To: design team
Subject: kick-off, mobile robot for tending lathes

The public transport operators of our region turn spare parts in their own workshops, where the lathes stand idle at night. They are tendering jointly for a self-driving cart with a six-axis arm, a gripper and a parts rack, which moves between lathes and loads them. We plan for 100 a year.

Price decides the tender, so works cost must stay under €30,000. We are a small machine builder. We can't cut gears, and tooling money ends at €25,000.

**Work**
- The arm handles 5 kg. With the hand level, it loads a chuck 1,000 to 1,150 mm above the floor and up to 800 mm beyond the cart's end.
- It repeats to 0.1 mm once the cart has located itself.
- The rack holds at least 16 steel blanks, 55 mm across and 92 long, and bears 350 N.

**Cart**
- The body is at most 550 mm wide and 850 long, and turns on the spot in a 1 m aisle.
- It weighs at most 185 kg without blanks, because of the depots' lifting tables.
- It drives forward at 1 m/s and crosses 10 mm door sills.
- It runs 6 hours on a 48 V battery and charges unattended. Nobody may be able to touch a live contact.

**Surroundings**
- It works among people without a fence, to ISO 3691-4 and ISO 10218. It must notice a person ahead, standing or lying.
- A power cut must not drop the part or the arm.
- Coolant mist and swarf are normal; the arm needs IP54.

**Interfaces**
- Tool face to ISO 9409-1-50-4-M6, for grippers that the depots own.
- The arm's foot takes four M8 on a 132 mm circle, as on their benches.

**Service**
- With the power dead, staff can push the cart and free the arm by hand.
- One fitter changes the battery, which weighs under 25 kg.

## Design

**Reaching the chuck without tipping over**

A steel blank of 55 x 92 weighs 1.7 kg, so the 5 kg rating is for heavier work. Reach and stability set the layout.

The blank's middle lies 283 mm ahead of the wrist: 100 to the tool face and 183 along the gripper. I take links of 425 and 395 and a shoulder 932 above the floor. For a chuck at 1,150 with the hand level, the wrist sits 102 lower, so the links reach 812 outward. An arm in the middle of a 750 mm cart would then get 812 + 283 - 375 = 720 mm beyond the end, which is too short. I put its axis 164 from one end. That gives 931 mm, the elbow stays bent at 800, and the other end is free for the rack.

The price is tipping. Stretched out over the end, the payload hangs 1.09 m beyond the rear castors' contact at its worst, which is 5 x 9.81 x 1.09 = 53 N m before the arm's own weight. Jacks would solve it, but they cost money and time at every lathe. I use ballast that also carries load: a 15 mm steel chassis plate, 0.255 m² x 15 mm x 7.85 = 30 kg, lying 26 above the floor. I estimate that 116 N m is then left before a wheel lifts, with the rack empty; this must be tested. The joints can do more than the cart bears, so the controller's safety functions hold tool and elbow to 1 m/s.

The arm stands on an 80 x 4 square column welded to the plate and tied to the top rails. At 180 N m the column sees 7.5 MPa beside its cable hole (180 N m over 24 cm³). A load-bearing cabinet would save the frame, but 1.5 mm skin with two doors and a hatch cut in it is no base for an arm. The cabinet only stands on the rails, and the arm plate rises 2 mm proud of it, so the foot touches nothing else.

**Six axes from two joint sizes**

At 1.12 m the payload asks 55 N m of the shoulder. With the arm's estimated weight it comes to about 139. One arc minute of backlash there would move the hand 0.33 mm, which rules out ordinary planetary gears. I buy strain wave sets, 100:1, and put an 18 bit encoder on each output: one step is 0.027 mm at the hand.

The large motor gives 2.05 x 100 x 0.7 = 143 N m, the gear is rated for 140, and the joint peaks at 180. The crossed roller bearing sees roughly 2 x 180 / 0.074 = 4.9 kN against 24.3. The brake holds 220 N m. The elbow needs less than half the shoulder's torque, but a third module size would mean another pattern and another set of spares, so axes 1 to 3 share the large module. The wrists share a small one, rated 24 N m, for an estimated 18.

Three housings of each size make 300 a year. Dies would use up the tooling money, and milling from solid would turn most of each block into chips. I have them sand cast in A356 round one core and machined at their three mouths. Inside are turned and laser-cut pieces, our own drive boards and bought units. The motor, gear and bearing are built on the bench as one core, which slides in from the output end.

Each joint is fixed to its links by spigots with radial screws and spring pins. At 180 N m, each of the five large pins carries 180 / (0.044 x 5) = 820 N. The upper arm is 90 x 6 aluminium tube; at its drilled spigot it sees about 10 MPa.

A hose outside the arm would snag on the chuck. Instead, one 48 V and bus cable runs from board to board through a steel tube in each hollow shaft, with a loose turn and a half to take the joint's travel. Lip seals, O-rings under the caps and silicone bands over the screws are meant to keep coolant out. The only outside lead feeds the gripper.

**A grip that outlasts the power**

A Tr8 x 1.5 screw drives both fingers and locks itself. With 500 N a side on a 15 mm lever, each jaw presses on a 55 mm blank with about 157 N. At an assumed friction of 0.35 on oily rubber, two jaws hold 110 N against the 49 N of 5 kg. They open to 95 mm. The parallel links keep the jaw faces parallel at any width.

**Keeping the tyres on the floor**

Two driven wheels at mid-length turn the cart on the spot, and castors carry the ends. Six wheels on a rigid frame could leave a tyre hanging. Springs would cure that, but the cart would then lean whenever the arm moves. I hang each drive wheel and its front castor on an unsprung 10 mm steel beam that swings 3 degrees either way. Driving forward, the tyre takes (270 - 130) / 270 = 52% of the pivot's load.

Wheel drives are bought. Each gives 24 N m, or 300 N at the tyre, so the tyres' grip sets the limit, not torque.

The frame is laser-cut plate and sawn tube, welded in a jig; the cabinet is folded sheet. Neither needs dies. Slots and shims at the skirt take up the errors of the two weldments.

**People, power and fitters**

A safety scanner looks out of a slot round the front, 221 above the floor. A person lying down is below that, so an ultrasonic sensor sits behind a window in the skirt at 100. Another watches the rear. The scanner doesn't cover reversing or turning on the spot, so both are held to 0.3 m/s.

The battery gives 51.2 x 40 = 2,048 Wh, or 6.2 hours at an estimated mean of 330 W. The charging contacts stay dead until a coded switch reads the dock's tag. The socket for charging by lead bypasses their contactor, so its contacts are sunk in plastic, where no finger reaches them with the cap off.

The 19 kg battery faces a side door and slides out on two strips once one clamp is off. A switch behind the same door releases the wheel brakes alone. It has a 24 V lithium pack of its own, as a flat battery would leave them shut. The two brakes draw 16 W, or 0.67 A, so the pack's 1.2 Ah last 1.8 hours. Each arm brake has a red rod under its joint's cap: thumb on, brake off.

Assembly runs from frame to bogies, electrics, cabinet, drives, arm, gripper and rack. Drives and wheels go in, and later come out, through windows behind the blue side covers.

**Against the brief**

- 5 kg at 800 mm: reach met, 931 at the worst height. Torque is to be tested: fully stretched, the shoulder needs an estimated 139 of its rated 140 N m, and only the 180 peak leaves about 40 to accelerate with. If the weighed arm asks for more than 140, its links must get lighter.
- 0.1 mm: to be tested.
- Rack: 20 nests for 16 blanks, so the count is met. The 350 N, and the hand's access to every nest, are to be tested; inner blanks can only be taken after those in front of them.
- Body: met, 488 wide over the screw heads (limit 550) and 753 long over the locks (limit 850). It sweeps 848 of the aisle's 1,000 when turning with the arm folded in.
- Mass: estimated 165 kg, to be weighed.
- Speed: met forward, 150 rpm x π x 0.16 = 1.26 m/s against the 1 asked for.
- Sill: missed from rest. Pushing a 75 mm castor up 10 mm takes 0.93 of its load, and the tyres, bearing little more than the front castors, can't grip that. Crossing at a roll is to be tested. All four castors must be larger and, as the rear pair bears more than the tyres while the rack is empty, the tyres must take more of the weight. How much of each is to be worked out from the tyres' grip, the braking and the 116 N m left against tipping, as larger rear castors touch the floor further in; wider swivel holes will cost ballast.
- 6 hours: to be tested; the margin is thin. The 6.2 hours drain a new pack to the last watt-hour, so ageing will bring a miss: the battery must grow, within its 25 kg.
- Unattended charging: to be tested.
- No live contact: to be tested. The cart's charging contacts are dead when uncovered, and the socket for charging by lead is finger-safe with its cap off. The dock's own contacts and the pins of the charging lead aren't in the model; the charger, still to be chosen, must leave both dead until it senses the battery.
- Tool face and foot: met. The face has four M6 on a 50 mm circle, a 63 rim, a 31.5 recess and a 6 mm pin hole; the foot has four 9 mm holes for M8 on 132.
- ISO 3691-4, ISO 10218, IP54 and noticing a person ahead, standing or lying: to be tested.
- Mist and swarf in the cart: open. The doors' 2.5 mm gaps have no seals and the floor is cut out round the wheels, so the electrics need seals or closed cases.
- Power cut: to be tested. The brakes and the gripper's screw hold at rest, but the brakes' jolt may lift a wheel by an estimated 2 mm. If the test shows more, the arm's 1 m/s limit must come down.
- Pushing the cart: provided for, even with a flat battery, as the release switch's own pack lifts the wheel brakes for 1.8 hours. The pack can't be recharged, so it is checked at each service and changed after long use. The force it takes to push the cart against both wheel gearboxes is to be tested.
- Freeing the arm: to be tested; each joint's cap must come off first.
- Changing the battery: met, at 19 kg against a limit of 25.
- Works cost and tooling: not costed. Two shared joint sizes, sand castings, the unsprung bogies and folded sheet serve it. Both sums, against €30,000 and €25,000, must be drawn up before we tender.

Two more compromises are mine. The body rests on four points, so a twisted floor is taken only by the frame's flex. What twist lifts a castor, and how much of the 116 N m it costs, has yet to be worked out; if the depots' floors twist more, the rear castors need a rocking beam too, locked while the arm works so that the cart doesn't tip sideways. And joint travel is limited by the controller alone, without hard stops. A fault there could swing the arm into somebody, so I buy a controller with safety-rated joint limits, which may cost more. Whether they hold with our own drive boards in the chain is to be tested before release.

**Stuck at a sill**

The model that follows lacks the larger castors, the added weight on the tyres, the larger battery and the sealing of the cart's electrics. All four hold up its release, because the brief isn't met without them. So does the test of the joint limits, because people could be hurt.

design.py (build123d, millimetres) builds the pieces and their assembly, and ends with product, the parts list, where each made piece names the folder of its shop programs. Its other words: bodies: what moves as one, the first standing still; joins: how the copies of a body hold; joints: a tree, each at 0 in the pose drawn; stops: copies that meet at the end of a range; loops: pins that close a linkage; couples: gears, screws, belts and cables; rolls: how it runs on the floor; cables: drawn only; order: each copy with the way it comes from, and how far; show: about six seconds of the product at work; along: threaded on before the wire is fixed; carries: the load of its use; yearly: how many are made in a year; spec: the ratings, loads, sizes and flows of such a product; drives: what moves each axis; tools: tool points with their payload. Part 1 of 5:

FILE: design.py
"""Machine-tending mobile manipulator: a laser-guided cart with a 5 kg six-axis arm, a two-finger gripper and a parts rack."""
import math
from types import SimpleNamespace

from build123d import *


# ---------------------------------------------------------------- Arm: axes and pose
ARM_X, ARM_Z = -211, 780  # middle of the mounting face
SHOULDER_HEIGHT, UPPER_ARM, FOREARM, TOOL_REACH = 152, 425, 395, 100
POSE_J1, POSE_J3, WRIST_LEAN = -10, 60.5, 5.5
RATIO = 100
SEAM = 0.5  # each side of a turning seam
PLAY = 0.08  # of a spigot in its socket
TIGHT = 0.02  # holes for pressed dowels are reamed so far under size
NIP = 0.1  # a clamped bearing ring stands proud of its seat, so that the screws press on it
PIN_SLOT = (1, 0.02)  # a dowel that only sets an angle stands in a radial slot, so much longer and wider than itself
STRETCH = 0.98  # bore of a grey ring as made, to its tube

# ---------------------------------------------------------------- Arm: the two joint modules
# z runs from the seam at the output to the cap, and the side branch points along x.
LARGE = SimpleNamespace(
    name="Large", od=114, length=139, branch_od=112, branch_at=70, branch=68, band=10, band_bore=108.8, band_wall=2,
    cap=8, cap_skin=2, cap_round=3, cap_pcd=104, cap_screw=(3, 10),
    mouth=107, core=92, room=106, rim=96, window=(100, 80, 66),
    spigot=88, socket=12, side_screws=10, side_screw=(4, 20), side_pins=5, side_pin=(5, 20), dish=(44, 6),
    ring=6, ring_pcd=99, ring_screws=12, ring_screw=(3, 25), seal=(70, 78, 4),
    roller=(60, 90, 13), roller_pitch=74.2, roller_d=4.9, clamp=(68, 3.5), clamp_pcd=51, clamp_screw=(4, 12), neck=40,
    spline=(85, 10), spline_pcd=75, spline_screws=12, spline_screw=(4, 16), pitch_d=63.5, cup=22, hub=2.5,
    boss=(40, 5.5), boss_pcd=30, boss_screws=8, boss_screw=(5, 16), boss_pins=4, tube=(20, 17), tube_seal=(20, 26, 4),
    bearing=(25, 37, 7), bearing_no=6805, shoulder=28.5, lip=33, sleeve=88, pillar_pcd=82, pillar=(3, 5.5),
    retainer=(55, 3), retainer_pcd=45, retainer_screw=(3, 10), preload=100,
    stator=(76, 56, 25), coil=5, rotor_bore=44, slots=18, poles=20, lead_hole=(35, 6), lead_angle=60,
    brake=(64, 13), brake_pcd=56, brake_screw=(3, 16), board=90, board_hole=23, reader_boss=5.3,
    cable=5.5, twist=4, motor_lead=4.5, motor_notch=13, plug_height=4, inner_plug=17, outer_plug=29, motor_plug=6)
WRIST = SimpleNamespace(
    name="Wrist", od=82, length=110, branch_od=80, branch_at=51, branch=51, band=9, band_bore=77.1, band_wall=1.5,
    cap=6, cap_skin=2, cap_round=2.5, cap_pcd=74, cap_screw=(2.5, 8),
    mouth=78, core=65, room=74, rim=68, window=(70, 56, 44),
    spigot=64, socket=10, side_screws=8, side_screw=(3, 14), side_pins=4, side_pin=(4, 16), dish=(30, 4),
    ring=4.5, ring_pcd=71, ring_screws=8, ring_screw=(2.5, 20), seal=(46, 52, 3),
    roller=(40, 65, 10), roller_pitch=52, roller_d=3.8, clamp=(47, 2.5), clamp_pcd=34, clamp_screw=(3, 10), neck=25.5,
    spline=(60, 6.5), spline_pcd=54, spline_screws=12, spline_screw=(3, 12), pitch_d=43.2, cup=20.5, hub=2,
    boss=(27, 3.5), boss_pcd=19, boss_screws=6, boss_screw=(4, 12), boss_pins=2, tube=(11, 9), tube_seal=(11, 17, 4),
    bearing=(15, 24, 5), bearing_no=6802, shoulder=17.6, lip=21, sleeve=62, pillar_pcd=56, pillar=(2.5, 5),
    retainer=(34.5, 2), retainer_pcd=28, retainer_screw=(2, 8), preload=60,
    stator=(50, 35, 13), coil=4, rotor_bore=26, slots=18, poles=20, lead_hole=(22.5, 4), lead_angle=75,
    brake=(41, 10), brake_pcd=34, brake_screw=(2.5, 14), board=65, board_hole=14, reader_boss=4.5,
    cable=3.5, twist=1.8, motor_lead=3, motor_notch=8.5, plug_height=3, inner_plug=12, outer_plug=20.5, motor_plug=2.5)
BAND, ZERO_MARK = 1, 3  # a flat band lies in a step over the screws and pins of each branch
CLOCKING = 6  # one pin of each spigot and one screw of each core stand so many degrees off their pitch, so they fit one way only
WASHER, END_PLATE, PILOT, WAVE_SPRING, FLAT, CLAMP_SCREWS, BOSS_PIN, BRAKE_THREAD = 2, 3, 2, 1, 0.6, 8, (3, 10), 4.5
TUBE_PLAY, TUBE_PRESS, TUBE_FLAT = 0.04, 0.03, 0.4  # the cable tube is ground so far under size and is so tight in the flange; its flat drives the encoder
ENCODER_RING, ENCODER_SEAT, ENCODER_LIP, READER, BOARD = 2, 3, 0.7, 1.6, 1.6
CAP_SPIGOT, CAP_CORD, CAP_STEP = 4, 1.5, 1
BRAKE_LEAD_ANGLE, LEAD_PLUG = 270, 6
RELEASE_OUT, RELEASE_ROD, RELEASE_KNOB, STIRRUP, STIRRUP_HEEL = 8, 3, 5, (2.5, 4), 6  # the brake's hand release

for j in (LARGE, WRIST):  # the stack of a module, from the output to the cap
    j.z_roller = SEAM + j.ring
    j.z_clamp = j.z_roller + j.roller[2]
    j.z_seat = j.z_clamp + 2
    j.z_cup = j.z_clamp + j.clamp[1] + 1
    j.z_spline = j.z_cup + j.cup
    j.z_web = j.z_spline + j.spline[1]
    j.z_front = j.z_web + j.hub
    j.z_retainer = j.z_front + j.bearing[2]
    j.z_stator = j.z_retainer + 1 + j.coil
    j.z_rear = j.z_stator + j.stator[2] + 1.5
    j.z_plate = j.z_stator + j.stator[2] + j.coil + 0.5 + PILOT
    j.z_brake = j.z_plate + END_PLATE
    j.z_encoder = j.z_brake + j.brake[1] + 0.5
    j.z_reader = j.z_encoder + ENCODER_RING + 0.5
    j.z_board = j.z_reader + j.reader_boss
    j.z_cap = j.length - j.cap
    j.z_tube = j.dish[1] - j.socket + 10
    j.z_tube_end = j.z_reader + ENCODER_SEAT
    j.lead_x, j.lead_y = (j.lead_hole[0] * f(math.radians(j.lead_angle)) for f in (math.cos, math.sin))

# ---------------------------------------------------------------- Arm: links
FOOT_D, FOOT_RIM, FOOT_NECK, FOOT_PCD, FOOT_SEAT, FOOT_SCALLOP = 149, 5, 14, 132, 16, 15
FOOT_HEIGHT = SHOULDER_HEIGHT - LARGE.branch_at
FOOT_HOLLOW, FOOT_DOWEL, FOOT_DOWEL_AT, FOOT_DOWEL_DEEP = (108, 80), 8, 62, 10
UPPER_TUBE = (90, 6)  # turning the spigots takes 1 a side off the extrusion
COLLAR = (116, 96, 26, 9)  # grey ring: large and small diameter, height, straight part
ELBOW_STRAIGHT, ELBOW_NECK, ELBOW_WALL = 50, 69, 4.5
FORE_TUBE, FORE_SPIGOT, FORE_BORE, FORE_PIN, ADAPTER_COLLAR = (80, 3), 26, 62, 4, 2
FORE_PIN_PLAY = 0.2  # in the tube, where the adhesive fills it
TOOL_LENGTH = TOOL_REACH - WRIST.branch_at
TOOL_STEP, TOOL_NOSE, LIGHT_AT, LIGHT_WIDTH = 36, 75, 15.5, 5
TOOL_RIM, TOOL_PCD, TOOL_RECESS, TOOL_PIN, TOOL_BOSS = 63, 50, 31.5, 6, 6  # ISO 9409-1-50-4-M6
TOOL_ROOM, SOCKET_AT, SOCKET_ANGLE = (56, 34), 28, -45

# ---------------------------------------------------------------- Gripper: z from the tool face, the fingers open along x
GRIP_D, GRIP_SKIRT, GRIP_BODY, GRIP_DISC, GRIP_PCD = 75, 5.5, 38, 47, 67
COUPLING, COUPLING_SLOT, GRIP_BORE, GRIP_MOTOR, GRIP_MOTOR_HOLES = (69, 10), 6.5, 60, (50, 26), (34, 16)
GRIP_SCREW_ANGLES, GRIP_LEAD_AT, GRIP_LEAD_ANGLE, GRIP_LEAD_HOLE = (55, 125, 235, 305), 18, 45, 6.5
CHEEK_IN, CHEEK_OUT, CHEEK_TOP, CHEEK_TIP = 15, 20, 89, 48
KNUCKLE, INNER_PIVOT, LINK, LINK_R, LINK_T, LINK_PIN = (26, 66), (11, 82), 55, 5, 6, 5
LINK_ANGLE, LINK_SHUT, LINK_OPEN = 35, -5, 51
LEVER_LAG, NUT_PIN_X, NUT_PIN, NUT, LEAD_SCREW = 36, 11, 4, (31, 8), (8, 1.5, 77)  # Tr8 x 1.5 to ISO 2902
LINK_BUSH = (6, 5)
CARRIER_T = 2 * (CHEEK_IN - LINK_T) - 0.8
TONGUE, FINGER, FINGER_AT, FINGER_TIP = (13, 6, 25), (13, 5, 69), (6, 8), 12
TONGUE_HOLES, JAW_HOLES, JAW, JAW_AT, JAW_BITE = (12.5, 20), (31.5, 62), (19, 16, 46), 26, 4
JAW_PAD, JAW_PAD_ARC = 2, 60
LEAD_D, LEAD_WAY = 4, ((40, 40, -9), (46, 0, -16), (54, -79, -1), (14, -79, -17))  # corners of the gripper's lead, whose spare length hangs in a loop
LEAD_TIES = (("black", 0.06), ("white", 0.52))  # how far down the lead's long run each tie sits

# ---------------------------------------------------------------- Cart: cabinet
LENGTH, WIDTH, CORNER, SKIRT_Z, DECK_Z, SKIN, DECK = 750, 480, 70, 28, 563, 1.5, 3
DOOR_X, DOOR_Z, DOOR_GAP, TRAY = (-238, 172), (191, 530), 2.5, 20
FLAP_WIDTH, FLAP_Z, FLAP_GAP, LOCK_Y, LOCK_Z = 282, (203, 530), 1.5, 100, 505
PIVOT_IN, PIVOT_DEEP, HINGE_PIN, JAMB, LATCH_X = 11, 10, 5, (4, 21), -200
STAY, STAY_PIN, FLAP_OPEN = (58, 76, 2), (13.5, 80), 90  # radii and thickness; the pin from the panel's pivot, inward and up
SLOT_X, SLOT_Z, LIDAR_X, LIDAR, LIDAR_HOOD = 188, (193, 249), 335, (60, 86), 24
SCAN_Z = sum(SLOT_Z) / 2  # the scan clears the slot's floor and roof by 5.7 degrees
LAMP_Z, LAMP_HEIGHT, LAMP_X = 175, 8, 297
BAY_WIDTH, BAY_TOP, BAY_DEPTH, BAY_NOTCH = 254, 180, 42, (120, 16)
DOCK_SENSOR, DOCK_SENSOR_Z, DOCK_PITCH, CONTACT_Z = (156, 44, 14), 154, 62, 85
SONAR, REAR_SENSOR_Z, ANTENNA, ANTENNA_AT = (80, 20, 16), 120, (50, 10, 12), (60, 680)
FRONT_SENSOR_AT, SENSOR_BRACKET, SENSOR_WINDOW = (355, 100), (90, 30, 2), (84, 24, 4)  # it sees a person who lies below the scan
DOCK_SWITCH, DOCK_SWITCH_Y = (44, 26, 16), -100
INLET_Z, INLET_ANGLE = 76, 33
COVER_HALF, COVER_END, COVER_SHOULDER, COVER_HUMP, COVER_TOP, COVER_T = 280, 113, 143, 72, 177, 2
COVER_LOW_SCREWS, COVER_HIGH_SCREWS, SKIRT_SCREW_X = (-270, -143, 143, 270), ((-270, 104), (-132, 124), (0, 165), (132, 124), (270, 104)), 290
PEDESTAL_WIDTH, PEDESTAL_TOP, PEDESTAL_CORNER, PEDESTAL_T = 334, (-290, -136), 8, 2
SCREEN, SCREEN_BODY = (304, 200, 2), (284, 178, 16)
STOP_AT, START_AT = (-324, -203), (-274, -205)
RACK, RACK_X, RACK_CORNER, RACK_BASE, RACK_TOP, RACK_GAP = (376, 456), 173, 50, 6, 5, 32
NEST_PITCH, NEST_COUNT, NEST_D, SEAT_DEPTH, SEAT_LEAD = (90, 90), (4, 5), 80, 4, 2
BLANK, CUP = (55, 92), (88, 77, 151)

# ---------------------------------------------------------------- Cart: frame and running gear
CHASSIS_Z, CHASSIS_T, TUBE, TUBE_WALL = 26, 15, 30, 4  # the thick plate keeps the centre of mass low
SKIRT_GAP, SKIRT_SLOT, SHELF_HOLE, FOOT_GAP = 1.5, (5, 7.4), 5, 2  # the cabinet stands on the top rails alone; shims and slots take up the weldments' errors
COLUMN, COLUMN_WALL, ARM_PLATE, COLUMN_PORT_Z = 80, 4, (124, 146, 15), 455
BASE_SOCKET, BASE_SOCKET_HOLES = (20, 30), 23
POST_X, POST_Y, TOP_RAIL_X, SHELF_Z = (ARM_X + (COLUMN + TUBE) / 2, 160), 110, -300, (190, 430)
SHELF, SHELF_T, SHELF_LIP, SHELF_SCREW_X = (272, 400), 2, 15, 124
REAR_CASTOR, FRONT_CASTOR, CASTOR_PLATE, CASTOR_HOLES = (-266, 158), (292, 158), (77, 67), (61.5, 51.5)
CASTOR_D, CASTOR_WIDTH, CASTOR_HEIGHT, CASTOR_TRAIL, CASTOR_ROOM = 75, 25, 100, 22, 128
CASTOR_PAD, STAND, STAND_T = (90, 76), (146, 46), 8
WHEEL_D, WHEEL_Y, WHEEL_WIDTH, TREAD = 160, 178, 48, 8
ROCKER_Y, ROCKER_T, ROCKER_SWING, ROCKER_TAIL, ROCKER_TOE = 146, 10, 3, -75, 215
PIVOT_AT, PIVOT_D, PIVOT_Y, PIVOT_TUBE, LUG_T, LUG_PLAY = (130, 80), 16, (140, 200), 28, 8, 0.4  # so far forward and so high that the tyres slide before the body noses over
GEARBOX, GEARBOX_PCD, HUB_PCD, HUB_FACE = (80, 104, 10), 92, 40, 208  # spigot, flange and its thickness
BATTERY, BATTERY_X, STRAP, STRAP_GAP = (180, 340, 190), -12, (60, 2, 22, 30), 1
PAD, PAD_SET = (22, 50, 6), 4  # foam under each end clamp's lip, and its height when squeezed
SLIDE, BATTERY_PLUG_Z = (25, 340, 1), (50, 172)
PANEL, PANEL_Z, PANEL_T, RAIL_Z, RAIL_LENGTH, PANEL_WINDOW = (270, 320), 362, 2, (290, 440), 250, (64, 44, 10)
WHEEL_NOTCH, GEARBOX_NOTCH = (100, 174), (60, 110)
CHARGE_PANEL, CHARGE_PANEL_AT = (120, 70), (-182, 300)  # on the rear post, behind the right door
DRIVE_AT, CONTROLLER_AT, COMPUTER_AT, ROUTER_AT = (-90, 52), (-10, -69), (-5, 128), (112, 0)
DRIVE_BOX, CONTROLLER_BOX, COMPUTER_BOX, ROUTER_BOX = (90, 60, 35), (180, 230, 45), (170, 100, 50), (44, 90, 28)
RESERVE_AT, RESERVE_BOX = (101, -136), (36, 96, 40)  # its screws stand either side of the rail under the shelf
BRACKET, BRACKET_T = (80, 128), 2  # width of the bridge, and over its feet
LEVEL_STUD, LEVEL_NUT, LEVEL_BASE, LEVEL_HEIGHT = (4, 20), (7, 3.2), 44, 7  # three studs, with a nut under and over each foot, level the scan by 2 degrees either way
CHASSIS_TOP = CHASSIS_Z + CHASSIS_T
PANEL_X = ARM_X - COLUMN / 2
SHELF_X = sum(POST_X) / 2

# ---------------------------------------------------------------- ISO metric threads and screw heads
PITCH = {2: 0.4, 2.5: 0.45, 3: 0.5, 4: 0.7, 5: 0.8, 6: 1, 8: 1.25, 10: 1.5}
CLEARANCE = {2: 2.4, 2.5: 2.9, 3: 3.4, 4: 4.5, 5: 5.5, 6: 6.6, 8: 9, 10: 11}
HEAD = {2: 3.8, 2.5: 4.5, 3: 5.5, 4: 7, 5: 8.5, 6: 10, 8: 13}
CLINCH = {4: (5.4, 7.9), 5: (6.4, 8.7)}  # hole and body of self-clinching nuts
KEY = {1.6: 1.3, 2: 1.5, 2.5: 2, 3: 2.5, 4: 3, 5: 4, 6: 5, 8: 6}
UP, DOWN = (Align.CENTER, Align.CENTER, Align.MIN), (Align.CENTER, Align.CENTER, Align.MAX)
FLIP = Rot(180, 0, 0)


# ================================================================ Features that many pieces share
def sin(degrees):
    return math.sin(math.radians(degrees))


def cos(degrees):
    return math.cos(math.radians(degrees))


def outline(points, plane=Plane.XY):
    """A closed sketch through corners (u, v); a third number rounds that corner or, if negative, chamfers it."""
    with BuildSketch() as sketch:
        with BuildLine():
            Polyline([p[:2] for p in points], close=True)
        make_face()
        for u, v, size in (p for p in points if len(p) > 2 and p[2]):
            corner = sketch.vertices().sort_by_distance((u, v, 0))[0]
            if size > 0:
                fillet(corner, size)
            else:
                chamfer(corner, -size)
    return plane.location * sketch.sketch.face()


def lathe(*points):
    """The half section of a round piece, from corners (diameter, z)."""
    return outline([(p[0] / 2, *p[1:]) for p in points], Plane.XZ)


def ring(outer, inner, low, high, edge=0):
    return lathe((inner, low, -edge), (outer, low, -edge), (outer, high, -edge), (inner, high, -edge))


def folded(points, thickness, radius, plane):
    """The section of a bent sheet whose outer face runs anticlockwise through the points; the metal lies to the left."""
    path = [Vector(*p) for p in points]
    ways = [(b - a).normalized() for a, b in zip(path, path[1:])]
    lefts = [Vector(-w.Y, w.X) for w in ways]
    near, far = [(path[0].X, path[0].Y)], [tuple(path[0] + lefts[0] * thickness)[:2]]
    for p, a, b in zip(path[1:], lefts, lefts[1:]):
        q, left_turn = p + (a + b) * (thickness / (1 + a.dot(b))), a.cross(b).Z > 0
        near.append((p.X, p.Y, radius + thickness * left_turn))
        far.append((q.X, q.Y, radius + thickness * (not left_turn)))
    return outline([*near, (path[-1].X, path[-1].Y), tuple(path[-1] + lefts[-1] * thickness)[:2], *far[::-1]], plane)


def circle_of(pcd, count, z, start=0, down=False):
    """Places on a bolt circle, looking up or down."""
    return [Rot(0, 0, start + 360 * k / count) * Pos(pcd / 2, 0, z) * Rot(180 * down, 0, 0) for k in range(count)]


def round_about(d, count, z, start=None):
    """Places round a cylinder, looking outward."""
    return [Rot(0, 0, (180 / count if start is None else start) + 360 * k / count) * Pos(d / 2, 0, z) * Rot(0, 90, 0) for k in range(count)]


def grid(dx, dy, z=0, down=False):
    return [Pos(x, y, z) * Rot(180 * down, 0, 0) for x in (-dx / 2, dx / 2) for y in (-dy / 2, dy / 2)]


def drilled(places, d, depth):
    with Locations(*places):
        Cylinder(d / 2, depth, align=DOWN, mode=Mode.SUBTRACT)


def pin_slot(place, d, depth):
    with BuildSketch(place) as slot:
        SlotOverall(d + PIN_SLOT[0], d + PIN_SLOT[1])
    extrude(slot.sketch, -depth, mode=Mode.SUBTRACT)


def tapped(places, d, depth):
    """Blind threads; the tap drill goes two pitches deeper."""
    drilled(places, d, depth)
    drilled(places, d - PITCH[d], depth + 2 * PITCH[d])


def counterbored(places, d, depth, sunk):
    drilled(places, CLEARANCE[d], depth)
    drilled(places, math.ceil(HEAD[d] * 2 + 1) / 2, sunk)


def countersunk(places, d, depth):
    """For ISO 10642 heads, which are 2.24 d across."""
    drilled(places, CLEARANCE[d], depth)
    with Locations(*[p * Pos(0, 0, 0.1) for p in places]):
        Cone(d / 2, 1.13 * d + 0.1, 0.63 * d + 0.1, align=DOWN, mode=Mode.SUBTRACT)


def block(x, y, z, mode=Mode.ADD):
    """A box between two values of each of x, y and z."""
    with Locations((sum(x) / 2, sum(y) / 2, sum(z) / 2)):
        Box(abs(x[1] - x[0]), abs(y[1] - y[0]), abs(z[1] - z[0]), mode=mode)


def both(size):
    return -size / 2, size / 2


# ================================================================ Joint modules: made pieces
def branch_of(j):
    """The seam at the end of a housing's side branch, looking outward."""
    return Pos(j.branch, 0, j.branch_at) * Rot(0, 90, 0)


def side_screws(j, seam=Pos(), d=None):
    return [seam * p for p in round_about(d or j.branch_od - 2 * BAND, j.side_screws, -j.socket / 2)]


def clocked(places):
    return [*places[:-1], Rot(0, 0, CLOCKING) * places[-1]]


def side_pins(j, seam=Pos(), d=None):
    """The spring pins between a spigot's screws take its torque and its tilt. They grip plain drilled holes, and close up by the 0.1 that socket and spigot may be out of line."""
    return [seam * p for p in clocked(round_about(d or j.branch_od - 2 * BAND, j.side_pins, -j.socket / 2, 0))]


def socket_wall(j):
    return (j.branch_od - j.spigot) / 2 - BAND


def ring_screws(j, z):
    return clocked(circle_of(j.ring_pcd, j.ring_screws, z, 180 / j.ring_screws, down=True))


def clamp_screws(j, z):
    return circle_of(j.clamp_pcd, CLAMP_SCREWS, z)


def retainer_screws(j, z):
    return circle_of(j.retainer_pcd, 4, z, 45)


def boss_screws(j, z):
    return circle_of(j.boss_pcd, j.boss_screws, z)


def boss_pins(j, z):
    return circle_of(j.boss_pcd, j.boss_pins, z, 180 / j.boss_screws)


def pillars(j, z):
    return circle_of(j.pillar_pcd, 4, z, 45)


def cap_screws(j, z):
    return circle_of(j.cap_pcd, 4, z, 45)


def brake_screws(j, z):
    return circle_of(j.brake_pcd, 3, z, 30)


def cut_socket(j, seam):
    """The socket for a neighbour's output flange, with its ring of screws and pins and the step for the band."""
    low = -SEAM - j.band - 0.5
    revolve(seam * lathe((0, -j.socket), (j.spigot, -j.socket), (j.spigot, -SEAM - 0.5), (j.spigot + 1, -SEAM), (0, -SEAM)), Axis(seam), mode=Mode.SUBTRACT)
    revolve(seam * ring(j.branch_od + 1, j.branch_od - 2 * BAND, low, 0), Axis(seam), mode=Mode.SUBTRACT)
    countersunk(side_screws(j, seam), j.side_screw[0], socket_wall(j) + 1)
    drilled(side_pins(j, seam), j.side_pin[0], socket_wall(j) + 1)


def housing_room(j):
    """The hollow that the core leaves in a housing: the barrel's room and the oval window into the branch."""
    land, neck = j.z_seat + j.ring_screw[0] * 3.5, j.core + 0.1
    with BuildPart() as room:
        revolve(lathe((0, land - 1), (neck, land - 1), (neck, land), (j.room, land + 5, 4), (j.room, j.z_cap - 15, 4),
                      (j.rim, j.z_cap - 10), (j.rim, j.z_cap - 9), (0, j.z_cap - 9)), Axis.Z)
        for x, across in ((5, j.window[0]), (j.branch - j.socket + 1, j.window[1])):
            with BuildSketch(Plane.YZ.offset(x)):
                with Locations((0, j.branch_at + 1)):
                    Ellipse(across / 2, j.window[2] / 2)
        loft()
    return room.part


def housing(j):
    with BuildPart() as part:
        revolve(lathe((0, SEAM), (j.od, SEAM), (j.od, j.z_cap), (0, j.z_cap)), Axis.Z)
        with Locations(branch_of(j) * Pos(0, 0, -SEAM) * Rot(0, 0, 90)):
            Cylinder(j.branch_od / 2, j.branch - SEAM - 1, align=DOWN)
        add(housing_room(j), mode=Mode.SUBTRACT)
        revolve(lathe((0, SEAM), (j.mouth + 1, SEAM), (j.mouth, SEAM + 0.5), (j.mouth, j.z_seat), (j.core + 1.1, j.z_seat), (j.core + 0.1, j.z_seat + 0.5),
                      (j.core + 0.1, j.branch_at), (0, j.branch_at)), Axis.Z, mode=Mode.SUBTRACT)
        revolve(lathe((0, j.branch_at), (j.rim, j.branch_at), (j.rim, j.z_cap - 0.5), (j.rim + 1, j.z_cap), (0, j.z_cap)), Axis.Z, mode=Mode.SUBTRACT)
        cut_socket(j, branch_of(j))
        tapped(ring_screws(j, j.z_seat), j.ring_screw[0], j.ring_screw[0] * 2.8)
        tapped(cap_screws(j, j.z_cap), j.cap_screw[0], 7)
    return part.part


def cap(j):
    low, spigot, land = j.z_cap - CAP_SPIGOT, j.rim - 0.1, j.length - CAP_STEP
    groove, face = j.rim - 1.55 * CAP_CORD, j.cap_pcd - HEAD[j.cap_screw[0]] - 3
    with BuildPart() as part:
        revolve(lathe((j.rim - 5, low), (spigot, low, -0.4), (spigot, low + 1), (groove, low + 1), (groove, low + 3), (spigot, low + 3), (spigot, j.z_cap),
                      (j.od, j.z_cap, -0.4), (j.od, land, j.cap_round), (face + 2 * CAP_STEP, land), (face, j.length), (0, j.length),
                      (0, j.length - j.cap_skin), (j.rim - 5, j.length - j.cap_skin, 1)), Axis.Z)
        counterbored(cap_screws(j, j.length), j.cap_screw[0], j.cap, CAP_STEP + j.cap_screw[0])
    return part.part


def motor_sleeve(j):
    """Carries the output bearing, the circular spline, the front rotor bearing and the stator."""
    face, web_end, coils = j.z_roller + NIP, j.z_retainer - NIP, j.stator[0] - 2.5
    with BuildPart() as part:
        revolve(lathe((j.roller[1], face, -0.5), (j.mouth - 0.3, face, -0.5), (j.mouth - 0.3, j.z_seat, -0.5), (j.core, j.z_seat),
                      (j.core, j.z_web + 2, -1), (j.sleeve, j.z_web + 2), (j.sleeve, j.z_plate, -0.5), (j.stator[0], j.z_plate, -0.5),
                      (j.stator[0], j.z_stator), (coils, j.z_stator), (coils, web_end), (j.bearing[1], web_end, -0.5), (j.bearing[1], j.z_front),
                      (j.lip, j.z_front), (j.lip, j.z_web + 0.7), (j.pitch_d + 3, j.z_web + 0.7), (j.pitch_d + 3, j.z_web), (j.spline[0], j.z_web),
                      (j.spline[0], j.z_clamp, -0.5), (j.roller[1], j.z_clamp)), Axis.Z)
        drilled(ring_screws(j, j.z_roller), CLEARANCE[j.ring_screw[0]], j.z_seat - j.z_roller)
        tapped(circle_of(j.spline_pcd, j.spline_screws, j.z_web, down=True), j.spline_screw[0], j.spline_screw[1] - j.spline[1] + 1.2)
        tapped(pillars(j, j.z_plate), j.pillar[0], 6)
        drilled(retainer_screws(j, web_end), j.retainer_screw[0], web_end - j.z_web)
    return part.part


def bearing_retainer(j):
    """Clamps the front rotor bearing's outer ring on the sleeve's lip, so that this bearing takes the wave generator's thrust both ways (177 N in the large module)."""
    od, thick = j.retainer
    with BuildPart() as part:
        Cylinder(od / 2, thick, align=UP)
        Hole(j.lip / 2)
        countersunk(retainer_screws(j, thick), j.retainer_screw[0], thick)
    return part.part


def bearing_ring(j):
    """Clamps the output bearing's outer ring and holds the lip seal."""
    with BuildPart() as part:
        revolve(lathe((j.seal[0] + 2, SEAM), (j.mouth - 0.3, SEAM, -0.5), (j.mouth - 0.3, j.z_roller, -0.5), (j.seal[1], j.z_roller, -0.3),
                      (j.seal[1], SEAM + 1), (j.seal[0] + 2, SEAM + 1)), Axis.Z)
        counterbored(ring_screws(j, SEAM), j.ring_screw[0], j.ring, j.ring_screw[0])
    return part.part


def output_flange(j):
    """The flexspline is bolted and pinned straight on its neck. The spring pins grip plain drilled holes, and close up by what these are out of line with the flexspline's."""
    floor, face, bore = j.dish[1] - j.socket, j.z_clamp - NIP, j.tube[0] - TUBE_PLAY - TUBE_PRESS
    with BuildPart() as part:
        revolve(lathe((j.dish[0] + 2 * j.dish[1], -j.socket), (j.spigot - PLAY, -j.socket, -0.5), (j.spigot - PLAY, 0, -0.3), (j.seal[0], 0),
                      (j.seal[0], j.z_roller, -0.5), (j.roller[0] + 0.01, j.z_roller), (j.roller[0] + 0.01, face, -0.5), (j.neck, face), (j.neck, j.z_cup, -0.3),
                      (bore, j.z_cup, -0.5), (bore, j.z_tube), (j.tube[1], j.z_tube), (j.tube[1], floor, 2), (j.dish[0], floor)), Axis.Z)
        tapped(side_screws(j, d=j.spigot), j.side_screw[0], j.side_screw[1] - socket_wall(j) + 1)
        drilled(side_pins(j, d=j.spigot), j.side_pin[0], j.side_pin[1] - socket_wall(j) + 1)
        tapped(clamp_screws(j, face), j.clamp_screw[0], j.clamp_screw[1] - j.clamp[1] + 1)
        tapped(boss_screws(j, j.z_cup), j.boss_screw[0], j.boss_screw[1] - WASHER - j.boss[1] + 1)
        drilled(boss_pins(j, j.z_cup), BOSS_PIN[0], BOSS_PIN[1] - j.boss[1] + 1)
    return part.part


def bearing_clamp(j):
    """A steel ring that clamps the output bearing's inner ring, by screws of its own close beside it."""
    with BuildPart() as part:
        revolve(ring(j.clamp[0], j.neck + 0.2, j.z_clamp, j.z_clamp + j.clamp[1], 0.3), Axis.Z)
        countersunk(clamp_screws(j, j.z_clamp + j.clamp[1]), j.clamp_screw[0], j.clamp[1])
    return part.part


def cup_washer(j):
    with BuildPart() as part:
        Cylinder(j.boss[0] / 2, WASHER, align=UP)
        Hole(j.tube[0] / 2 + 0.2)
        drilled(boss_screws(j, WASHER), CLEARANCE[j.boss_screw[0]], WASHER)
    return part.part


def cable_tube(j):
    """Pressed into the output flange: it centres the flexspline, runs in the inner seal, shields the cable and carries the absolute encoder's ring."""
    od = j.tube[0] - TUBE_PLAY
    with BuildPart() as part:
        revolve(lathe((j.tube[1], j.z_tube), (od, j.z_tube, -0.3), (od, j.z_tube_end, -0.4), (j.tube[1], j.z_tube_end)), Axis.Z)
        block((j.tube[0] / 2 - TUBE_FLAT, od), both(od), (j.z_reader - 0.5, j.z_tube_end), Mode.SUBTRACT)
    return part.part


def rotor_shaft(j):
    seat, bore, collar = j.bearing[0] + 0.01, j.tube[0] + 1, j.z_retainer
    magnets, end = j.z_stator - 1, j.z_encoder + ENCODER_RING
    with BuildPart() as part:
        revolve(lathe((bore, j.z_spline), (seat, j.z_spline, -0.4), (seat, collar), (j.shoulder, collar), (j.shoulder, magnets - 1),
                      (j.rotor_bore + 3, magnets - 1), (j.rotor_bore + 3, magnets), (j.rotor_bore - 0.03, magnets), (j.rotor_bore - 0.03, j.z_rear - 0.5, -0.5),
                      (j.shoulder, j.z_rear - 0.5), (j.shoulder, j.z_rear), (seat, j.z_rear), (seat, j.z_brake - 1),
                      (seat - 0.05, j.z_brake - 0.5), (seat - 0.05, end, -0.4), (bore, end)), Axis.Z)
        for span in ((j.z_spline, j.z_web), (j.z_brake, end)):  # flats drive the wave generator, the brake and the encoder
            block((j.bearing[0] / 2 - FLAT, j.bearing[0]), both(j.bearing[0]), span, Mode.SUBTRACT)
    return part.part


def end_plate(j):
    """The motor's lead, with its plug on, is laid into the open notch from the side."""
    lip, pilot = j.z_rear + j.bearing[2] + WAVE_SPRING, j.z_plate - PILOT
    with BuildPart() as part:
        revolve(lathe((j.bearing[1], j.z_rear + 0.5, -0.4), (j.bearing[1] + 6, j.z_rear + 0.5), (j.bearing[1] + 6, pilot), (j.stator[0] - 0.05, pilot, -0.3),
                      (j.stator[0] - 0.05, j.z_plate), (j.sleeve, j.z_plate), (j.sleeve, j.z_brake, -0.5), (j.lip, j.z_brake), (j.lip, lip), (j.bearing[1], lip)), Axis.Z)
        drilled(pillars(j, j.z_brake), CLEARANCE[j.pillar[0]], END_PLATE)
        drilled(brake_screws(j, j.z_brake), j.brake_screw[0], END_PLATE + PILOT)
        with BuildSketch(Plane.XY.offset(pilot)):
            with PolarLocations(j.lead_hole[0] + 10, 1, j.lead_angle):
                SlotCenterToCenter(20, j.lead_hole[1])
        extrude(amount=END_PLATE + PILOT, mode=Mode.SUBTRACT)
    return part.part


def board_notches(j):
    """Where the trunk cable, the motor's lead, and the brake's lead and release rod pass the board: angle, width, distance of the notch's floor, and its shift to the left."""
    beside = (j.motor_notch - j.motor_lead) / 2 - 1.5 - j.lead_x
    return (0, j.cable + 5, j.board / 2 - 2.2 * j.cable, 0), (90, j.motor_notch, j.lead_y - j.motor_lead / 2 - 1.5, beside), (BRAKE_LEAD_ANGLE, 6, j.brake[0] / 2 + 2, 0)


def drive_board(j):
    with BuildPart() as part:
        with BuildSketch():
            Circle(j.board / 2)
            Circle(j.board_hole / 2, mode=Mode.SUBTRACT)
            for angle, width, floor, shift in board_notches(j):
                with Locations(Rot(0, 0, angle) * Pos(floor + 15, shift)):
                    RectangleRounded(30, width, 2, mode=Mode.SUBTRACT)
        extrude(amount=BOARD)
        drilled(pillars(j, BOARD), j.pillar[0] + 0.2, BOARD)
        if j is WRIST:  # the pegs of a Nano-Fit socket
            drilled([Pos(-j.motor_plug - 3.25, j.lead_y + y, BOARD) for y in both(5)], 1.7, BOARD)
    return part.part


def seam_band(j):
    """Drawn as made, 1.1 % under its step, where it lies captive between the shoulder and the next link."""
    with BuildPart() as part:
        revolve(ring(j.band_bore + 2 * j.band_wall, j.band_bore, 0, j.band + 0.4), Axis.Z)
        if j is LARGE:
            drilled(round_about(j.band_bore + 2 * j.band_wall, 1, j.band - ZERO_MARK, 0), ZERO_MARK, j.band_wall + 1)
    return part.part


# ================================================================ Joint modules: bought units
def make_roller_ring(j, inner):
    """A ring of the crossed roller bearing; the rollers are drawn as a ridge on the inner one."""
    p, h, (bore, od, b) = j.roller_pitch, j.roller_d * 0.7, j.roller
    with BuildPart() as part:
        if inner:
            revolve(lathe((bore, 0, -0.5), (p - 0.5, 0), (p - 0.5, b / 2 - h), (p, b / 2 - h), (p + 2 * h, b / 2), (p, b / 2 + h), (p - 0.5, b / 2 + h), (p - 0.5, b), (bore, b, -0.5)), Axis.Z)
        else:
            revolve(lathe((p + 0.5, 0), (od, 0, -0.5), (od, b, -0.5), (p + 0.5, b), (p + 0.5, b / 2 + h), (p + 0.5 + 2 * h, b / 2), (p + 0.5, b / 2 - h)), Axis.Z)
    return part.part


def make_ball_ring(j, inner):
    bore, od, b = j.bearing
    split = bore + 0.32 * (od - bore)
    with BuildPart() as part:
        revolve(ring(split, bore, 0, b) if inner else lathe((split + 0.4, 0), (od, 0, -0.3), (od, b, -0.3), (split + 0.4, b)), Axis.Z)
    return part.part


def make_lip_seal(bore, od, b):
    with BuildPart() as part:
        revolve(lathe((od, 0), (od, b), (od - 2, b), (od - 2, 1), (bore + 2.5, 1), (bore + 1.2, b - 0.5), (bore - 0.2, b - 1), (bore + 1.5, 0)), Axis.Z)
    return part.part


def make_circular_spline(j):
    with BuildPart() as part:  # the fine teeth are drawn as smooth faces
        revolve(lathe((1.002 * j.pitch_d, 0), (j.spline[0], 0, -0.6), (j.spline[0], j.spline[1], -0.6), (1.002 * j.pitch_d, j.spline[1])), Axis.Z)
        drilled(circle_of(j.spline_pcd, j.spline_screws, j.spline[1]), j.spline_screw[0] + 0.5, j.spline[1])
    return part.part


def make_flexspline(j):
    d, t, top = 0.993 * j.pitch_d, 0.012 * j.pitch_d, j.cup + j.spline[1]
    with BuildPart() as part:
        revolve(lathe((j.tube[0], 0), (j.boss[0], 0), (j.boss[0], t / 2), (d - 8 * t, t / 2), (d - t, 4 * t), (d - t, j.cup - t), (d, j.cup), (d, top), (d - 3 * t, top),
                      (d - 3 * t, 4.5 * t), (d - 9 * t, 1.5 * t), (j.boss[0], 1.5 * t), (j.boss[0], j.boss[1]), (j.tube[0], j.boss[1])), Axis.Z)
        drilled(boss_screws(j, j.boss[1]), j.boss_screw[0] + 0.5, j.boss[1])
        drilled(boss_pins(j, j.boss[1]), BOSS_PIN[0], j.boss[1])
    return part.part


def flatted_bore(j, d, low, high):
    """The flat in a bore that sits on the rotor shaft."""
    with BuildSketch(Plane.XY.offset(low)) as flat:
        Circle(d / 2 + 0.3)
        with Locations((j.bearing[0] / 2 - FLAT + 0.02, 0)):
            Rectangle(d, d, align=(Align.MIN, Align.CENTER), mode=Mode.INTERSECT)
    extrude(flat.sketch, high - low)


def make_wave_generator(j):
    """Its hub reaches into the cup and holds the inner seal."""
    top, race, ball = j.spline[1] - 0.3, 0.82 * j.pitch_d, 0.056 * j.pitch_d
    seat, deep = j.tube_seal[1], j.tube_seal[2] + 0.5
    with BuildPart() as part:  # the cam's few tenths of ellipse aren't drawn
        revolve(lathe((j.bearing[0] - 0.02, -0.5), (seat, -0.5), (seat, -deep, -0.3), (seat + 5, -deep), (seat + 5, 0), (0.95 * j.pitch_d, 0), (0.95 * j.pitch_d, top),
                      (race + ball, top), (race + ball, top / 2), (race - ball, top / 2), (race - ball, top),
                      (j.shoulder, top), (j.shoulder, j.spline[1] + j.hub), (j.bearing[0] - 0.02, j.spline[1] + j.hub, -0.3)), Axis.Z)
        flatted_bore(j, j.bearing[0], 0, top)
    return part.part


def make_stator(j):
    od, bore, stack = j.stator
    with BuildPart() as part:
        revolve(ring(od - 0.04, bore, 0, stack), Axis.Z)
        with BuildSketch(Plane.XY.offset(-j.coil)):
            with PolarLocations((od + bore) / 4 - 0.3, j.slots):
                RectangleRounded((od - bore) / 2 - 4, 2.5 * (bore + 3) / j.slots, 1.2)
        extrude(amount=stack + 2 * j.coil - 0.5)
    return part.part


def make_rotor(j):
    od, high = j.stator[1] - 1.2, j.stator[2] + 2
    with BuildPart() as part:
        revolve(ring(od, j.rotor_bore, 0, high), Axis.Z)
        with PolarLocations(od / 2, j.poles):
            Box(4, 0.5, high, align=UP, mode=Mode.SUBTRACT)
    return part.part


def make_brake_body(j):
    """Friction plate, spacers, armature and coil."""
    od, high = j.brake
    with BuildPart() as part:
        revolve(ring(od, j.bearing[0] + 5, 0, 1.5), Axis.Z)
        revolve(lathe((j.bearing[0] + 5, 3.7), (od, 3.7), (od, 5.2), (od - 1, 5.2), (od - 1, 5.5), (od, 5.5), (od, high, -0.5), (j.bearing[0] + 5, high)), Axis.Z)
        with Locations(*brake_screws(j, 0)):
            Cylinder(j.brake_screw[0] / 2 + 1, 4, align=UP)
        drilled(brake_screws(j, high), j.brake_screw[0] + 0.2, high)
        drilled(brake_screws(j, high), HEAD[j.brake_screw[0]] + 0.5, high - j.brake_screw[1] + BRAKE_THREAD)
    return part.part


def make_brake_release(j):
    """The brake's hand release. A thumb on the rod rocks the stirrup on its two heels, and its lugs lift the armature; let go, the brake's springs close it again."""
    r, (wide, high), top = j.brake[0] / 2, STIRRUP, j.length - j.cap_skin - 2 - j.z_brake
    with BuildPart() as part:
        with BuildSketch(Plane.XY.offset(2.5)):
            Circle(r + 0.5 + wide)
            with Locations((-2, 0)):
                Rectangle(4 * r, 4 * r, align=(Align.MIN, Align.CENTER), mode=Mode.INTERSECT)
            with Locations((r + RELEASE_OUT / 2, 0)):
                SlotCenterToCenter(RELEASE_OUT, RELEASE_KNOB)
            Circle(r + 0.5, mode=Mode.SUBTRACT)
        extrude(amount=high)
        with BuildSketch():  # heels
            Circle(r + 0.5 + wide)
            Circle(r + 0.5, mode=Mode.SUBTRACT)
            with Locations((STIRRUP_HEEL, 0)):
                Rectangle(2, 4 * r, mode=Mode.INTERSECT)
        extrude(amount=2.5)
        with BuildSketch(Plane.XY.offset(3.7)):  # lugs
            Rectangle(3, 2 * r + wide)
            Circle(r, mode=Mode.SUBTRACT)
        extrude(amount=1.5)
        with Locations((r + RELEASE_OUT, 0, top)):
            Cylinder(RELEASE_ROD / 2, top - high, align=DOWN)
            Cylinder(RELEASE_KNOB / 2, 2, align=DOWN)
    return part.part


def make_brake_disc(j):
    with BuildPart() as part:
        revolve(lathe((j.bearing[0], 0.5), (j.bearing[0] + 4, 0.5), (j.bearing[0] + 4, 1.6), (j.brake_pcd - j.brake_screw[0] - 3, 1.6), (j.brake_pcd - j.brake_screw[0] - 3, 3.6),
                      (j.bearing[0] + 4, 3.6), (j.bearing[0] + 4, 7), (j.bearing[0], 7)), Axis.Z)
        flatted_bore(j, j.bearing[0], 0.5, 7)
    return part.part


def make_motor_encoder_ring(j):
    with BuildPart() as part:
        revolve(ring(j.bearing[0] + 12, j.bearing[0] - 0.07, 0, ENCODER_RING), Axis.Z)
        flatted_bore(j, j.bearing[0], 0, ENCODER_RING)
    return part.part


def make_output_encoder_ring(j):
    """Pressed on until its lip meets the cable tube's end; its hub runs in the reader's bush."""
    bore, hub, end, top = j.tube[0] - TUBE_PLAY - TIGHT, j.tube[0] + 3, ENCODER_SEAT, ENCODER_SEAT + ENCODER_LIP
    with BuildPart() as part:
        revolve(lathe((bore, 0), (hub, 0), (hub, READER + 0.4), (hub + 11, READER + 0.4), (hub + 11, top), (j.tube[1], top, 0.5), (j.tube[1], end), (bore, end)), Axis.Z)
        if j is LARGE:  # its disc passes under the pins of the trunk's socket
            revolve(ring(hub + 11, hub, end, top), Axis.Z, mode=Mode.SUBTRACT)
        with BuildSketch():  # the flat that sits on the tube's
            Circle(bore / 2 + 0.3)
            with Locations((j.tube[0] / 2 - TUBE_FLAT + 0.02, 0)):
                Rectangle(bore, bore, align=(Align.MIN, Align.CENTER), mode=Mode.INTERSECT)
        extrude(amount=end)
    return part.part


def make_encoder_reader(j):
    """One plate with a reader on each face; a plain bush in its middle steadies the cable tube and keeps it centred on the ring."""
    with BuildPart() as part:
        with BuildSketch():
            Circle(j.bearing[0] / 2 + 9)
            for angle in (45, 135):
                SlotCenterToCenter(j.pillar_pcd, j.pillar[1] + 1, rotation=angle)
            Circle((j.tube[0] + 3 + 0.04) / 2, mode=Mode.SUBTRACT)
        extrude(amount=READER)
        with Locations(*pillars(j, 0)):
            Cylinder(j.pillar[1] / 2, j.reader_boss, align=UP)
        drilled(pillars(j, j.reader_boss), j.pillar[0] + 0.2, j.reader_boss)
    return part.part


def make_pillar(j):
    d, across = j.pillar
    with BuildPart() as part:
        with BuildSketch():
            RegularPolygon(across / 2, 6, major_radius=False)
        extrude(amount=j.z_reader - j.z_brake)
        Cylinder(d / 2, END_PLATE + 5, align=DOWN)
        drilled([Pos(0, 0, j.z_reader - j.z_brake)], d, 7)
    return part.part


def plain_ring(outer, inner, high):
    with BuildPart() as part:
        revolve(ring(outer, inner, 0, high), Axis.Z)
    return part.part


def make_wave_spring(j):
    """Drawn flat; it preloads the rotor's two bearings."""
    return plain_ring(j.bearing[1] - 0.4, j.lip - 1, WAVE_SPRING)


def make_lead_sleeve(j):
    return plain_ring(j.lead_hole[1] - 0.04, j.motor_lead + 0.2, END_PLATE + PILOT)


def make_cap_o_ring(j):
    with BuildPart() as part:
        Torus((j.rim - 3 + CAP_CORD) / 2, CAP_CORD / 2)
    return part.part


# ================================================================ The made pieces of the two module sizes
def make_large_housing():
    return housing(LARGE)


def make_large_cap():
    return cap(LARGE)


def make_large_motor_sleeve():
    return motor_sleeve(LARGE)


def make_large_bearing_ring():
    return bearing_ring(LARGE)


def make_large_output_flange():
    return output_flange(LARGE)


def make_large_bearing_clamp():
    return bearing_clamp(LARGE)


def make_large_bearing_retainer():
    return bearing_retainer(LARGE)


def make_large_cable_tube():
    return cable_tube(LARGE)


def make_large_end_plate():
    return end_plate(LARGE)


def make_large_cup_washer():
    return cup_washer(LARGE)


def make_large_rotor_shaft():
    return rotor_shaft(LARGE)


def make_large_drive_board():
    return drive_board(LARGE)


def make_large_seam_band():
    return seam_band(LARGE)


def make_wrist_housing():
    return housing(WRIST)


def make_wrist_cap():
    return cap(WRIST)


def make_wrist_motor_sleeve():
    return motor_sleeve(WRIST)


def make_wrist_bearing_ring():
    return bearing_ring(WRIST)


def make_wrist_output_flange():
    return output_flange(WRIST)


def make_wrist_bearing_clamp():
    return bearing_clamp(WRIST)


def make_wrist_bearing_retainer():
    return bearing_retainer(WRIST)


def make_wrist_cable_tube():
    return cable_tube(WRIST)


def make_wrist_end_plate():
    return end_plate(WRIST)


def make_wrist_cup_washer():
    return cup_washer(WRIST)


def make_wrist_rotor_shaft():
    return rotor_shaft(WRIST)


def make_wrist_drive_board():
    return drive_board(WRIST)


def make_wrist_seam_band():
    return seam_band(WRIST)


# ================================================================ Links of the arm
def foot_screws(z):
    return circle_of(FOOT_PCD, 4, z, 45)


def foot_dowels(z, down=False):
    return circle_of(2 * FOOT_DOWEL_AT, 2, z, 90, down)

def make_foot():
    j, top = LARGE, FOOT_HEIGHT - SEAM
    with BuildPart() as part:
        revolve(lathe((FOOT_HOLLOW[0], 0, -1), (FOOT_D, 0, -0.5), (FOOT_D, FOOT_RIM), (j.branch_od, top - FOOT_NECK), (j.branch_od, top),
                      (FOOT_HOLLOW[1], top), (FOOT_HOLLOW[1], top - FOOT_NECK - 3), (FOOT_HOLLOW[0] - 10, top - FOOT_NECK - 12), (FOOT_HOLLOW[0], FOOT_SEAT)), Axis.Z)
        cut_socket(j, Pos(0, 0, FOOT_HEIGHT))
        with BuildSketch(Plane.XY.offset(FOOT_SEAT)):  # scallops for the bolt heads
            with PolarLocations(FOOT_PCD / 2 + 10, 4, 45):
                SlotCenterToCenter(20, FOOT_SCALLOP)
        extrude(amount=FOOT_HEIGHT, mode=Mode.SUBTRACT)
        drilled(foot_screws(FOOT_SEAT), CLEARANCE[8], FOOT_SEAT)
        locating, clocking = foot_dowels(0, down=True)
        drilled([locating], FOOT_DOWEL, FOOT_DOWEL_DEEP)
        pin_slot(clocking, FOOT_DOWEL, FOOT_DOWEL_DEEP)
    return part.part


def make_upper_arm_tube():
    """Its ends stand in the branches of the shoulder and elbow housings."""
    j, (od, wall) = LARGE, UPPER_TUBE
    half, spigot = UPPER_ARM / 2 - j.branch + j.socket, j.spigot - PLAY
    with BuildPart() as part:
        revolve(lathe((od - 2 * wall, -half, -0.5), (spigot, -half, -0.5), (spigot, j.socket + 1 - half), (od, j.socket + 3 - half),
                      (od, half - j.socket - 3), (spigot, half - j.socket - 1), (spigot, half, -0.5), (od - 2 * wall, half, -0.5)), Axis.Z)
        for end in (Pos(), FLIP):
            seam = end * Pos(0, 0, j.socket - half)
            drilled(side_screws(j, seam, j.spigot), j.side_screw[0], wall + 1)
            drilled(side_pins(j, seam, j.spigot), j.side_pin[0], wall + 1)
    return part.part


def make_grey_ring():
    large, small, high, straight = COLLAR
    bore = STRETCH * UPPER_TUBE[0]
    with BuildPart() as part:
        revolve(lathe((large - 10, 0), (large, 0, 1), (large, straight, 6), (small, high, 1), (bore, high), (bore, high - 7), (bore + 4, high - 7), (large - 10, straight - 1)), Axis.Z)
    return part.part


def elbow_bend(wall=0):
    """The reducing bend: the elbow's axis is z, and the forearm leaves along x."""
    sections = []
    with BuildPart() as bend:
        for k in range(7):
            turn, blend = 15 * k, (1 - cos(30 * k)) / 2
            radius = (LARGE.branch_od + (FORE_TUBE[0] - LARGE.branch_od) * blend) / 2
            arm = ELBOW_NECK + (ELBOW_STRAIGHT - ELBOW_NECK) * blend
            centre = (ELBOW_NECK - arm * cos(turn), 0, ELBOW_STRAIGHT - arm * sin(turn))
            sections.append(Face(Wire.make_circle(radius - wall, Plane(centre, x_dir=(cos(turn), 0, sin(turn)), z_dir=(sin(turn), 0, -cos(turn))))))
        loft(sections)
    return bend.part


def elbow_room():
    j, neck = LARGE, Plane.YZ.location
    with BuildPart() as room:
        add(elbow_bend(ELBOW_WALL))
        revolve(lathe((0, ELBOW_STRAIGHT), (j.branch_od - 2 * ELBOW_WALL, ELBOW_STRAIGHT), (j.window[1], j.branch - j.socket - 3), (j.window[1], j.branch + 1), (0, j.branch + 1)), Axis.Z)
        revolve(neck * lathe((0, ELBOW_NECK), (FORE_BORE, ELBOW_NECK), (FORE_BORE, ELBOW_NECK + FORE_SPIGOT + 1), (0, ELBOW_NECK + FORE_SPIGOT + 1)), Axis.X)
        revolve(neck * lathe((FORE_BORE + 0.01, ELBOW_NECK + 0.01), (FORE_BORE + 0.01, ELBOW_NECK - 5), (FORE_BORE + 20, ELBOW_NECK - 16), (FORE_BORE + 20, ELBOW_NECK + 0.01)), Axis.X, mode=Mode.SUBTRACT)
    return room.part


def forearm_pins(d, z):
    return round_about(d, 2, z, 0)


def make_elbow():
    j, neck, spigot = LARGE, Plane.YZ.location, FORE_TUBE[0] - 2 * FORE_TUBE[1] + 0.4
    with BuildPart() as part:
        add(elbow_bend())
        with Locations((0, 0, ELBOW_STRAIGHT)):
            Cylinder(j.branch_od / 2, j.branch - SEAM - ELBOW_STRAIGHT, align=UP)
        revolve(neck * lathe((0, ELBOW_NECK), (spigot, ELBOW_NECK), (spigot, ELBOW_NECK + FORE_SPIGOT, -0.5), (0, ELBOW_NECK + FORE_SPIGOT)), Axis.X)
        add(elbow_room(), mode=Mode.SUBTRACT)
        cut_socket(j, Pos(0, 0, j.branch))
        drilled([neck * p for p in forearm_pins(spigot, ELBOW_NECK + FORE_SPIGOT / 2)], FORE_PIN - TIGHT, 8)
    return part.part


FORE_TUBE_END = FOREARM - WRIST.branch - ADAPTER_COLLAR
FORE_PINS = (ELBOW_NECK + FORE_SPIGOT / 2, FORE_TUBE_END - FORE_SPIGOT / 2)


def make_forearm_tube():
    """Bonded and pinned on the elbow and on the wrist adapter; z runs from the elbow's axis."""
    od, bore, seat = FORE_TUBE[0], FORE_TUBE[0] - 2 * FORE_TUBE[1], FORE_SPIGOT + 1
    with BuildPart() as part:
        revolve(lathe((bore + 0.5, ELBOW_NECK, -0.4), (od, ELBOW_NECK, -0.4), (od, FORE_TUBE_END, -0.4), (bore + 0.5, FORE_TUBE_END, -0.4), (bore + 0.5, FORE_TUBE_END - seat),
                      (bore, FORE_TUBE_END - seat - 1), (bore, ELBOW_NECK + seat + 1), (bore + 0.5, ELBOW_NECK + seat)), Axis.Z)
        drilled([p for z in FORE_PINS for p in forearm_pins(od, z)], FORE_PIN + FORE_PIN_PLAY, 4)
    return part.part


def make_wrist_adapter():
    j, spigot = WRIST, FORE_TUBE[0] - 2 * FORE_TUBE[1] + 0.4
    top = ADAPTER_COLLAR + FORE_SPIGOT
    with BuildPart() as part:
        revolve(lathe((j.spigot - 14, -j.socket, -0.5), (j.spigot - PLAY, -j.socket, -0.5), (j.spigot - PLAY, 0), (FORE_TUBE[0], 0), (FORE_TUBE[0], ADAPTER_COLLAR), (spigot, ADAPTER_COLLAR),
                      (spigot, top, -0.5), (FORE_BORE + 2, top), (FORE_BORE + 2, 8), (j.spigot - 14, 1)), Axis.Z)
        drilled(side_screws(j, d=j.spigot), j.side_screw[0], 8)
        drilled(side_pins(j, Rot(0, 0, -90), j.spigot), j.side_pin[0], 8)
        drilled(forearm_pins(spigot, ADAPTER_COLLAR + FORE_SPIGOT / 2), FORE_PIN - TIGHT, 7)
    return part.part


def tool_socket_place(d=WRIST.branch_od):
    return round_about(d, 1, SOCKET_AT, SOCKET_ANGLE)[0]


def tool_module_screws(z):
    return circle_of(30, 2, z, SOCKET_ANGLE + 90, down=True)


def make_tool_flange():
    j, boss = WRIST, TOOL_LENGTH - TOOL_BOSS
    with BuildPart() as part:
        revolve(lathe((TOOL_ROOM[0], SEAM), (j.branch_od, SEAM), (j.branch_od, LIGHT_AT), (j.branch_od - 4, LIGHT_AT), (j.branch_od - 4, LIGHT_AT + LIGHT_WIDTH),
                      (j.branch_od, LIGHT_AT + LIGHT_WIDTH), (j.branch_od, TOOL_STEP), (TOOL_NOSE, TOOL_STEP + 2.5), (TOOL_NOSE, boss, -0.5), (TOOL_RIM, boss), (TOOL_RIM, TOOL_LENGTH, -0.5),
                      (TOOL_RECESS, TOOL_LENGTH, -0.5), (TOOL_RECESS, boss), (0, boss), (0, TOOL_ROOM[1]), (TOOL_ROOM[0], TOOL_ROOM[1])), Axis.Z)
        cut_socket(j, FLIP)
        tapped(circle_of(TOOL_PCD, 4, TOOL_LENGTH, 45), 6, 10.5)
        drilled(circle_of(TOOL_PCD, 1, TOOL_LENGTH, 90), TOOL_PIN, 7)
        drilled([tool_socket_place()], 8, 14)
        drilled(round_about(j.branch_od - 4, 1, LIGHT_AT + LIGHT_WIDTH / 2, SOCKET_ANGLE + 180), 4, 11)  # for the leads of the ring lamp
        tapped(tool_module_screws(TOOL_ROOM[1]), 3, 6)
    return part.part


def make_light_ring():
    return plain_ring(WRIST.branch_od - 0.2, WRIST.branch_od - 3.95, LIGHT_WIDTH - 0.1)


def make_tool_module():
    with BuildPart() as part:
        with BuildSketch():
            RectangleRounded(18, 38, 3)
        extrude(amount=-2)
        block(both(16), both(22), (-11, -2))
        drilled([Pos(0, y, 0) for y in both(30)], 3.2, 2)
    return part.part


def make_tool_socket():
    with BuildPart() as part:
        revolve(lathe((0, -10), (8, -10), (8, 0), (11, 0), (11, 2), (8, 2), (8, 9), (0, 9)), Axis.Z)
    return part.part


def make_tool_plug():
    """Angled M8 plug; its lead leaves along y."""
    with BuildPart() as part:
        revolve(lathe((8, 2), (12, 2, -0.5), (12, 10), (13, 10), (13, 22, 3), (0, 22), (0, 9), (8, 9)), Axis.Z)
        with Locations(Pos(0, 0, 16) * Rot(-90, 0, 0)):
            Cone(5, 3.5, 18, align=UP)
    return part.part


def make_tool_plug_screw():
    """It closes the plug's head."""
    with BuildPart() as part:
        revolve(lathe((0, 22), (4, 22), (4, 24), (8, 24, -0.5), (8, 29, 1.5), (0, 29)), Axis.Z)
    return part.part


# ================================================================ Gripper
def coupling_pin():
    return circle_of(TOOL_PCD, 1, 0, 90, down=True)[0]


def make_gripper_coupling():
    od, high = COUPLING
    with BuildPart() as part:
        revolve(lathe((20, -4), (TOOL_RECESS - 0.03, -4, -0.5), (TOOL_RECESS - 0.03, 0), (od - 0.05, 0, -0.5), (od - 0.05, high, -0.5), (20, high)), Axis.Z)
        counterbored(circle_of(TOOL_PCD, 4, high, 45), 6, high, 6.5)
        pin_slot(coupling_pin(), TOOL_PIN, COUPLING_SLOT)  # blind, so the pin is captive
        tapped(round_about(od, 8, high / 2), 3, 6)
    return part.part


def yoke_screws(z):
    return [p for angle in GRIP_SCREW_ANGLES for p in circle_of(GRIP_PCD, 1, z, angle)]


def make_gripper_body():
    with BuildPart() as part:
        revolve(lathe((COUPLING[0], -GRIP_SKIRT, -0.5), (GRIP_D, -GRIP_SKIRT, -0.5), (GRIP_D, GRIP_BODY, -0.3), (GRIP_BORE, GRIP_BODY, -0.5), (GRIP_BORE, COUPLING[1]), (COUPLING[0], COUPLING[1])), Axis.Z)
        countersunk(round_about(GRIP_D, 8, COUPLING[1] / 2), 3, 4)
        tapped(yoke_screws(GRIP_BODY), 3, 8)
        drilled(round_about(GRIP_D, 1, GRIP_LEAD_AT, GRIP_LEAD_ANGLE), GRIP_LEAD_HOLE, 9)
    return part.part


def make_gripper_grommet():
    with BuildPart() as part:
        revolve(lathe((4, -7), (GRIP_LEAD_HOLE + 0.2, -7, -0.5), (GRIP_LEAD_HOLE + 0.2, 0), (9, 0), (8, 2), (4, 2)), Axis.Z)
    return part.part


def pivot_at(x, z, y=CHEEK_OUT):
    return Pos(x, y, z) * Rot(-90, 0, 0)


def yoke_blank():
    with BuildPart() as blank:
        revolve(lathe((12, GRIP_BODY), (GRIP_D, GRIP_BODY, -0.3), (GRIP_D, KNUCKLE[1] + 5), (CHEEK_TIP, CHEEK_TOP), (12, CHEEK_TOP)), Axis.Z)
    return blank.part


def make_gripper_yoke():
    with BuildPart() as part:
        add(yoke_blank())
        for y in (both(2 * CHEEK_IN), (CHEEK_OUT, GRIP_D), (-GRIP_D, -CHEEK_OUT)):
            block(both(2 * GRIP_D), y, (GRIP_DISC, CHEEK_TOP), Mode.SUBTRACT)
        drilled([pivot_at(side * x, z) for x, z in (KNUCKLE, INNER_PIVOT) for side in (1, -1)], LINK_BUSH[0], 2 * CHEEK_OUT)
        drilled(yoke_screws(GRIP_DISC), CLEARANCE[3], GRIP_DISC - GRIP_BODY)
        counterbored(grid(*GRIP_MOTOR_HOLES, GRIP_DISC), 3, GRIP_DISC - GRIP_BODY, 3.5)
    return part.part
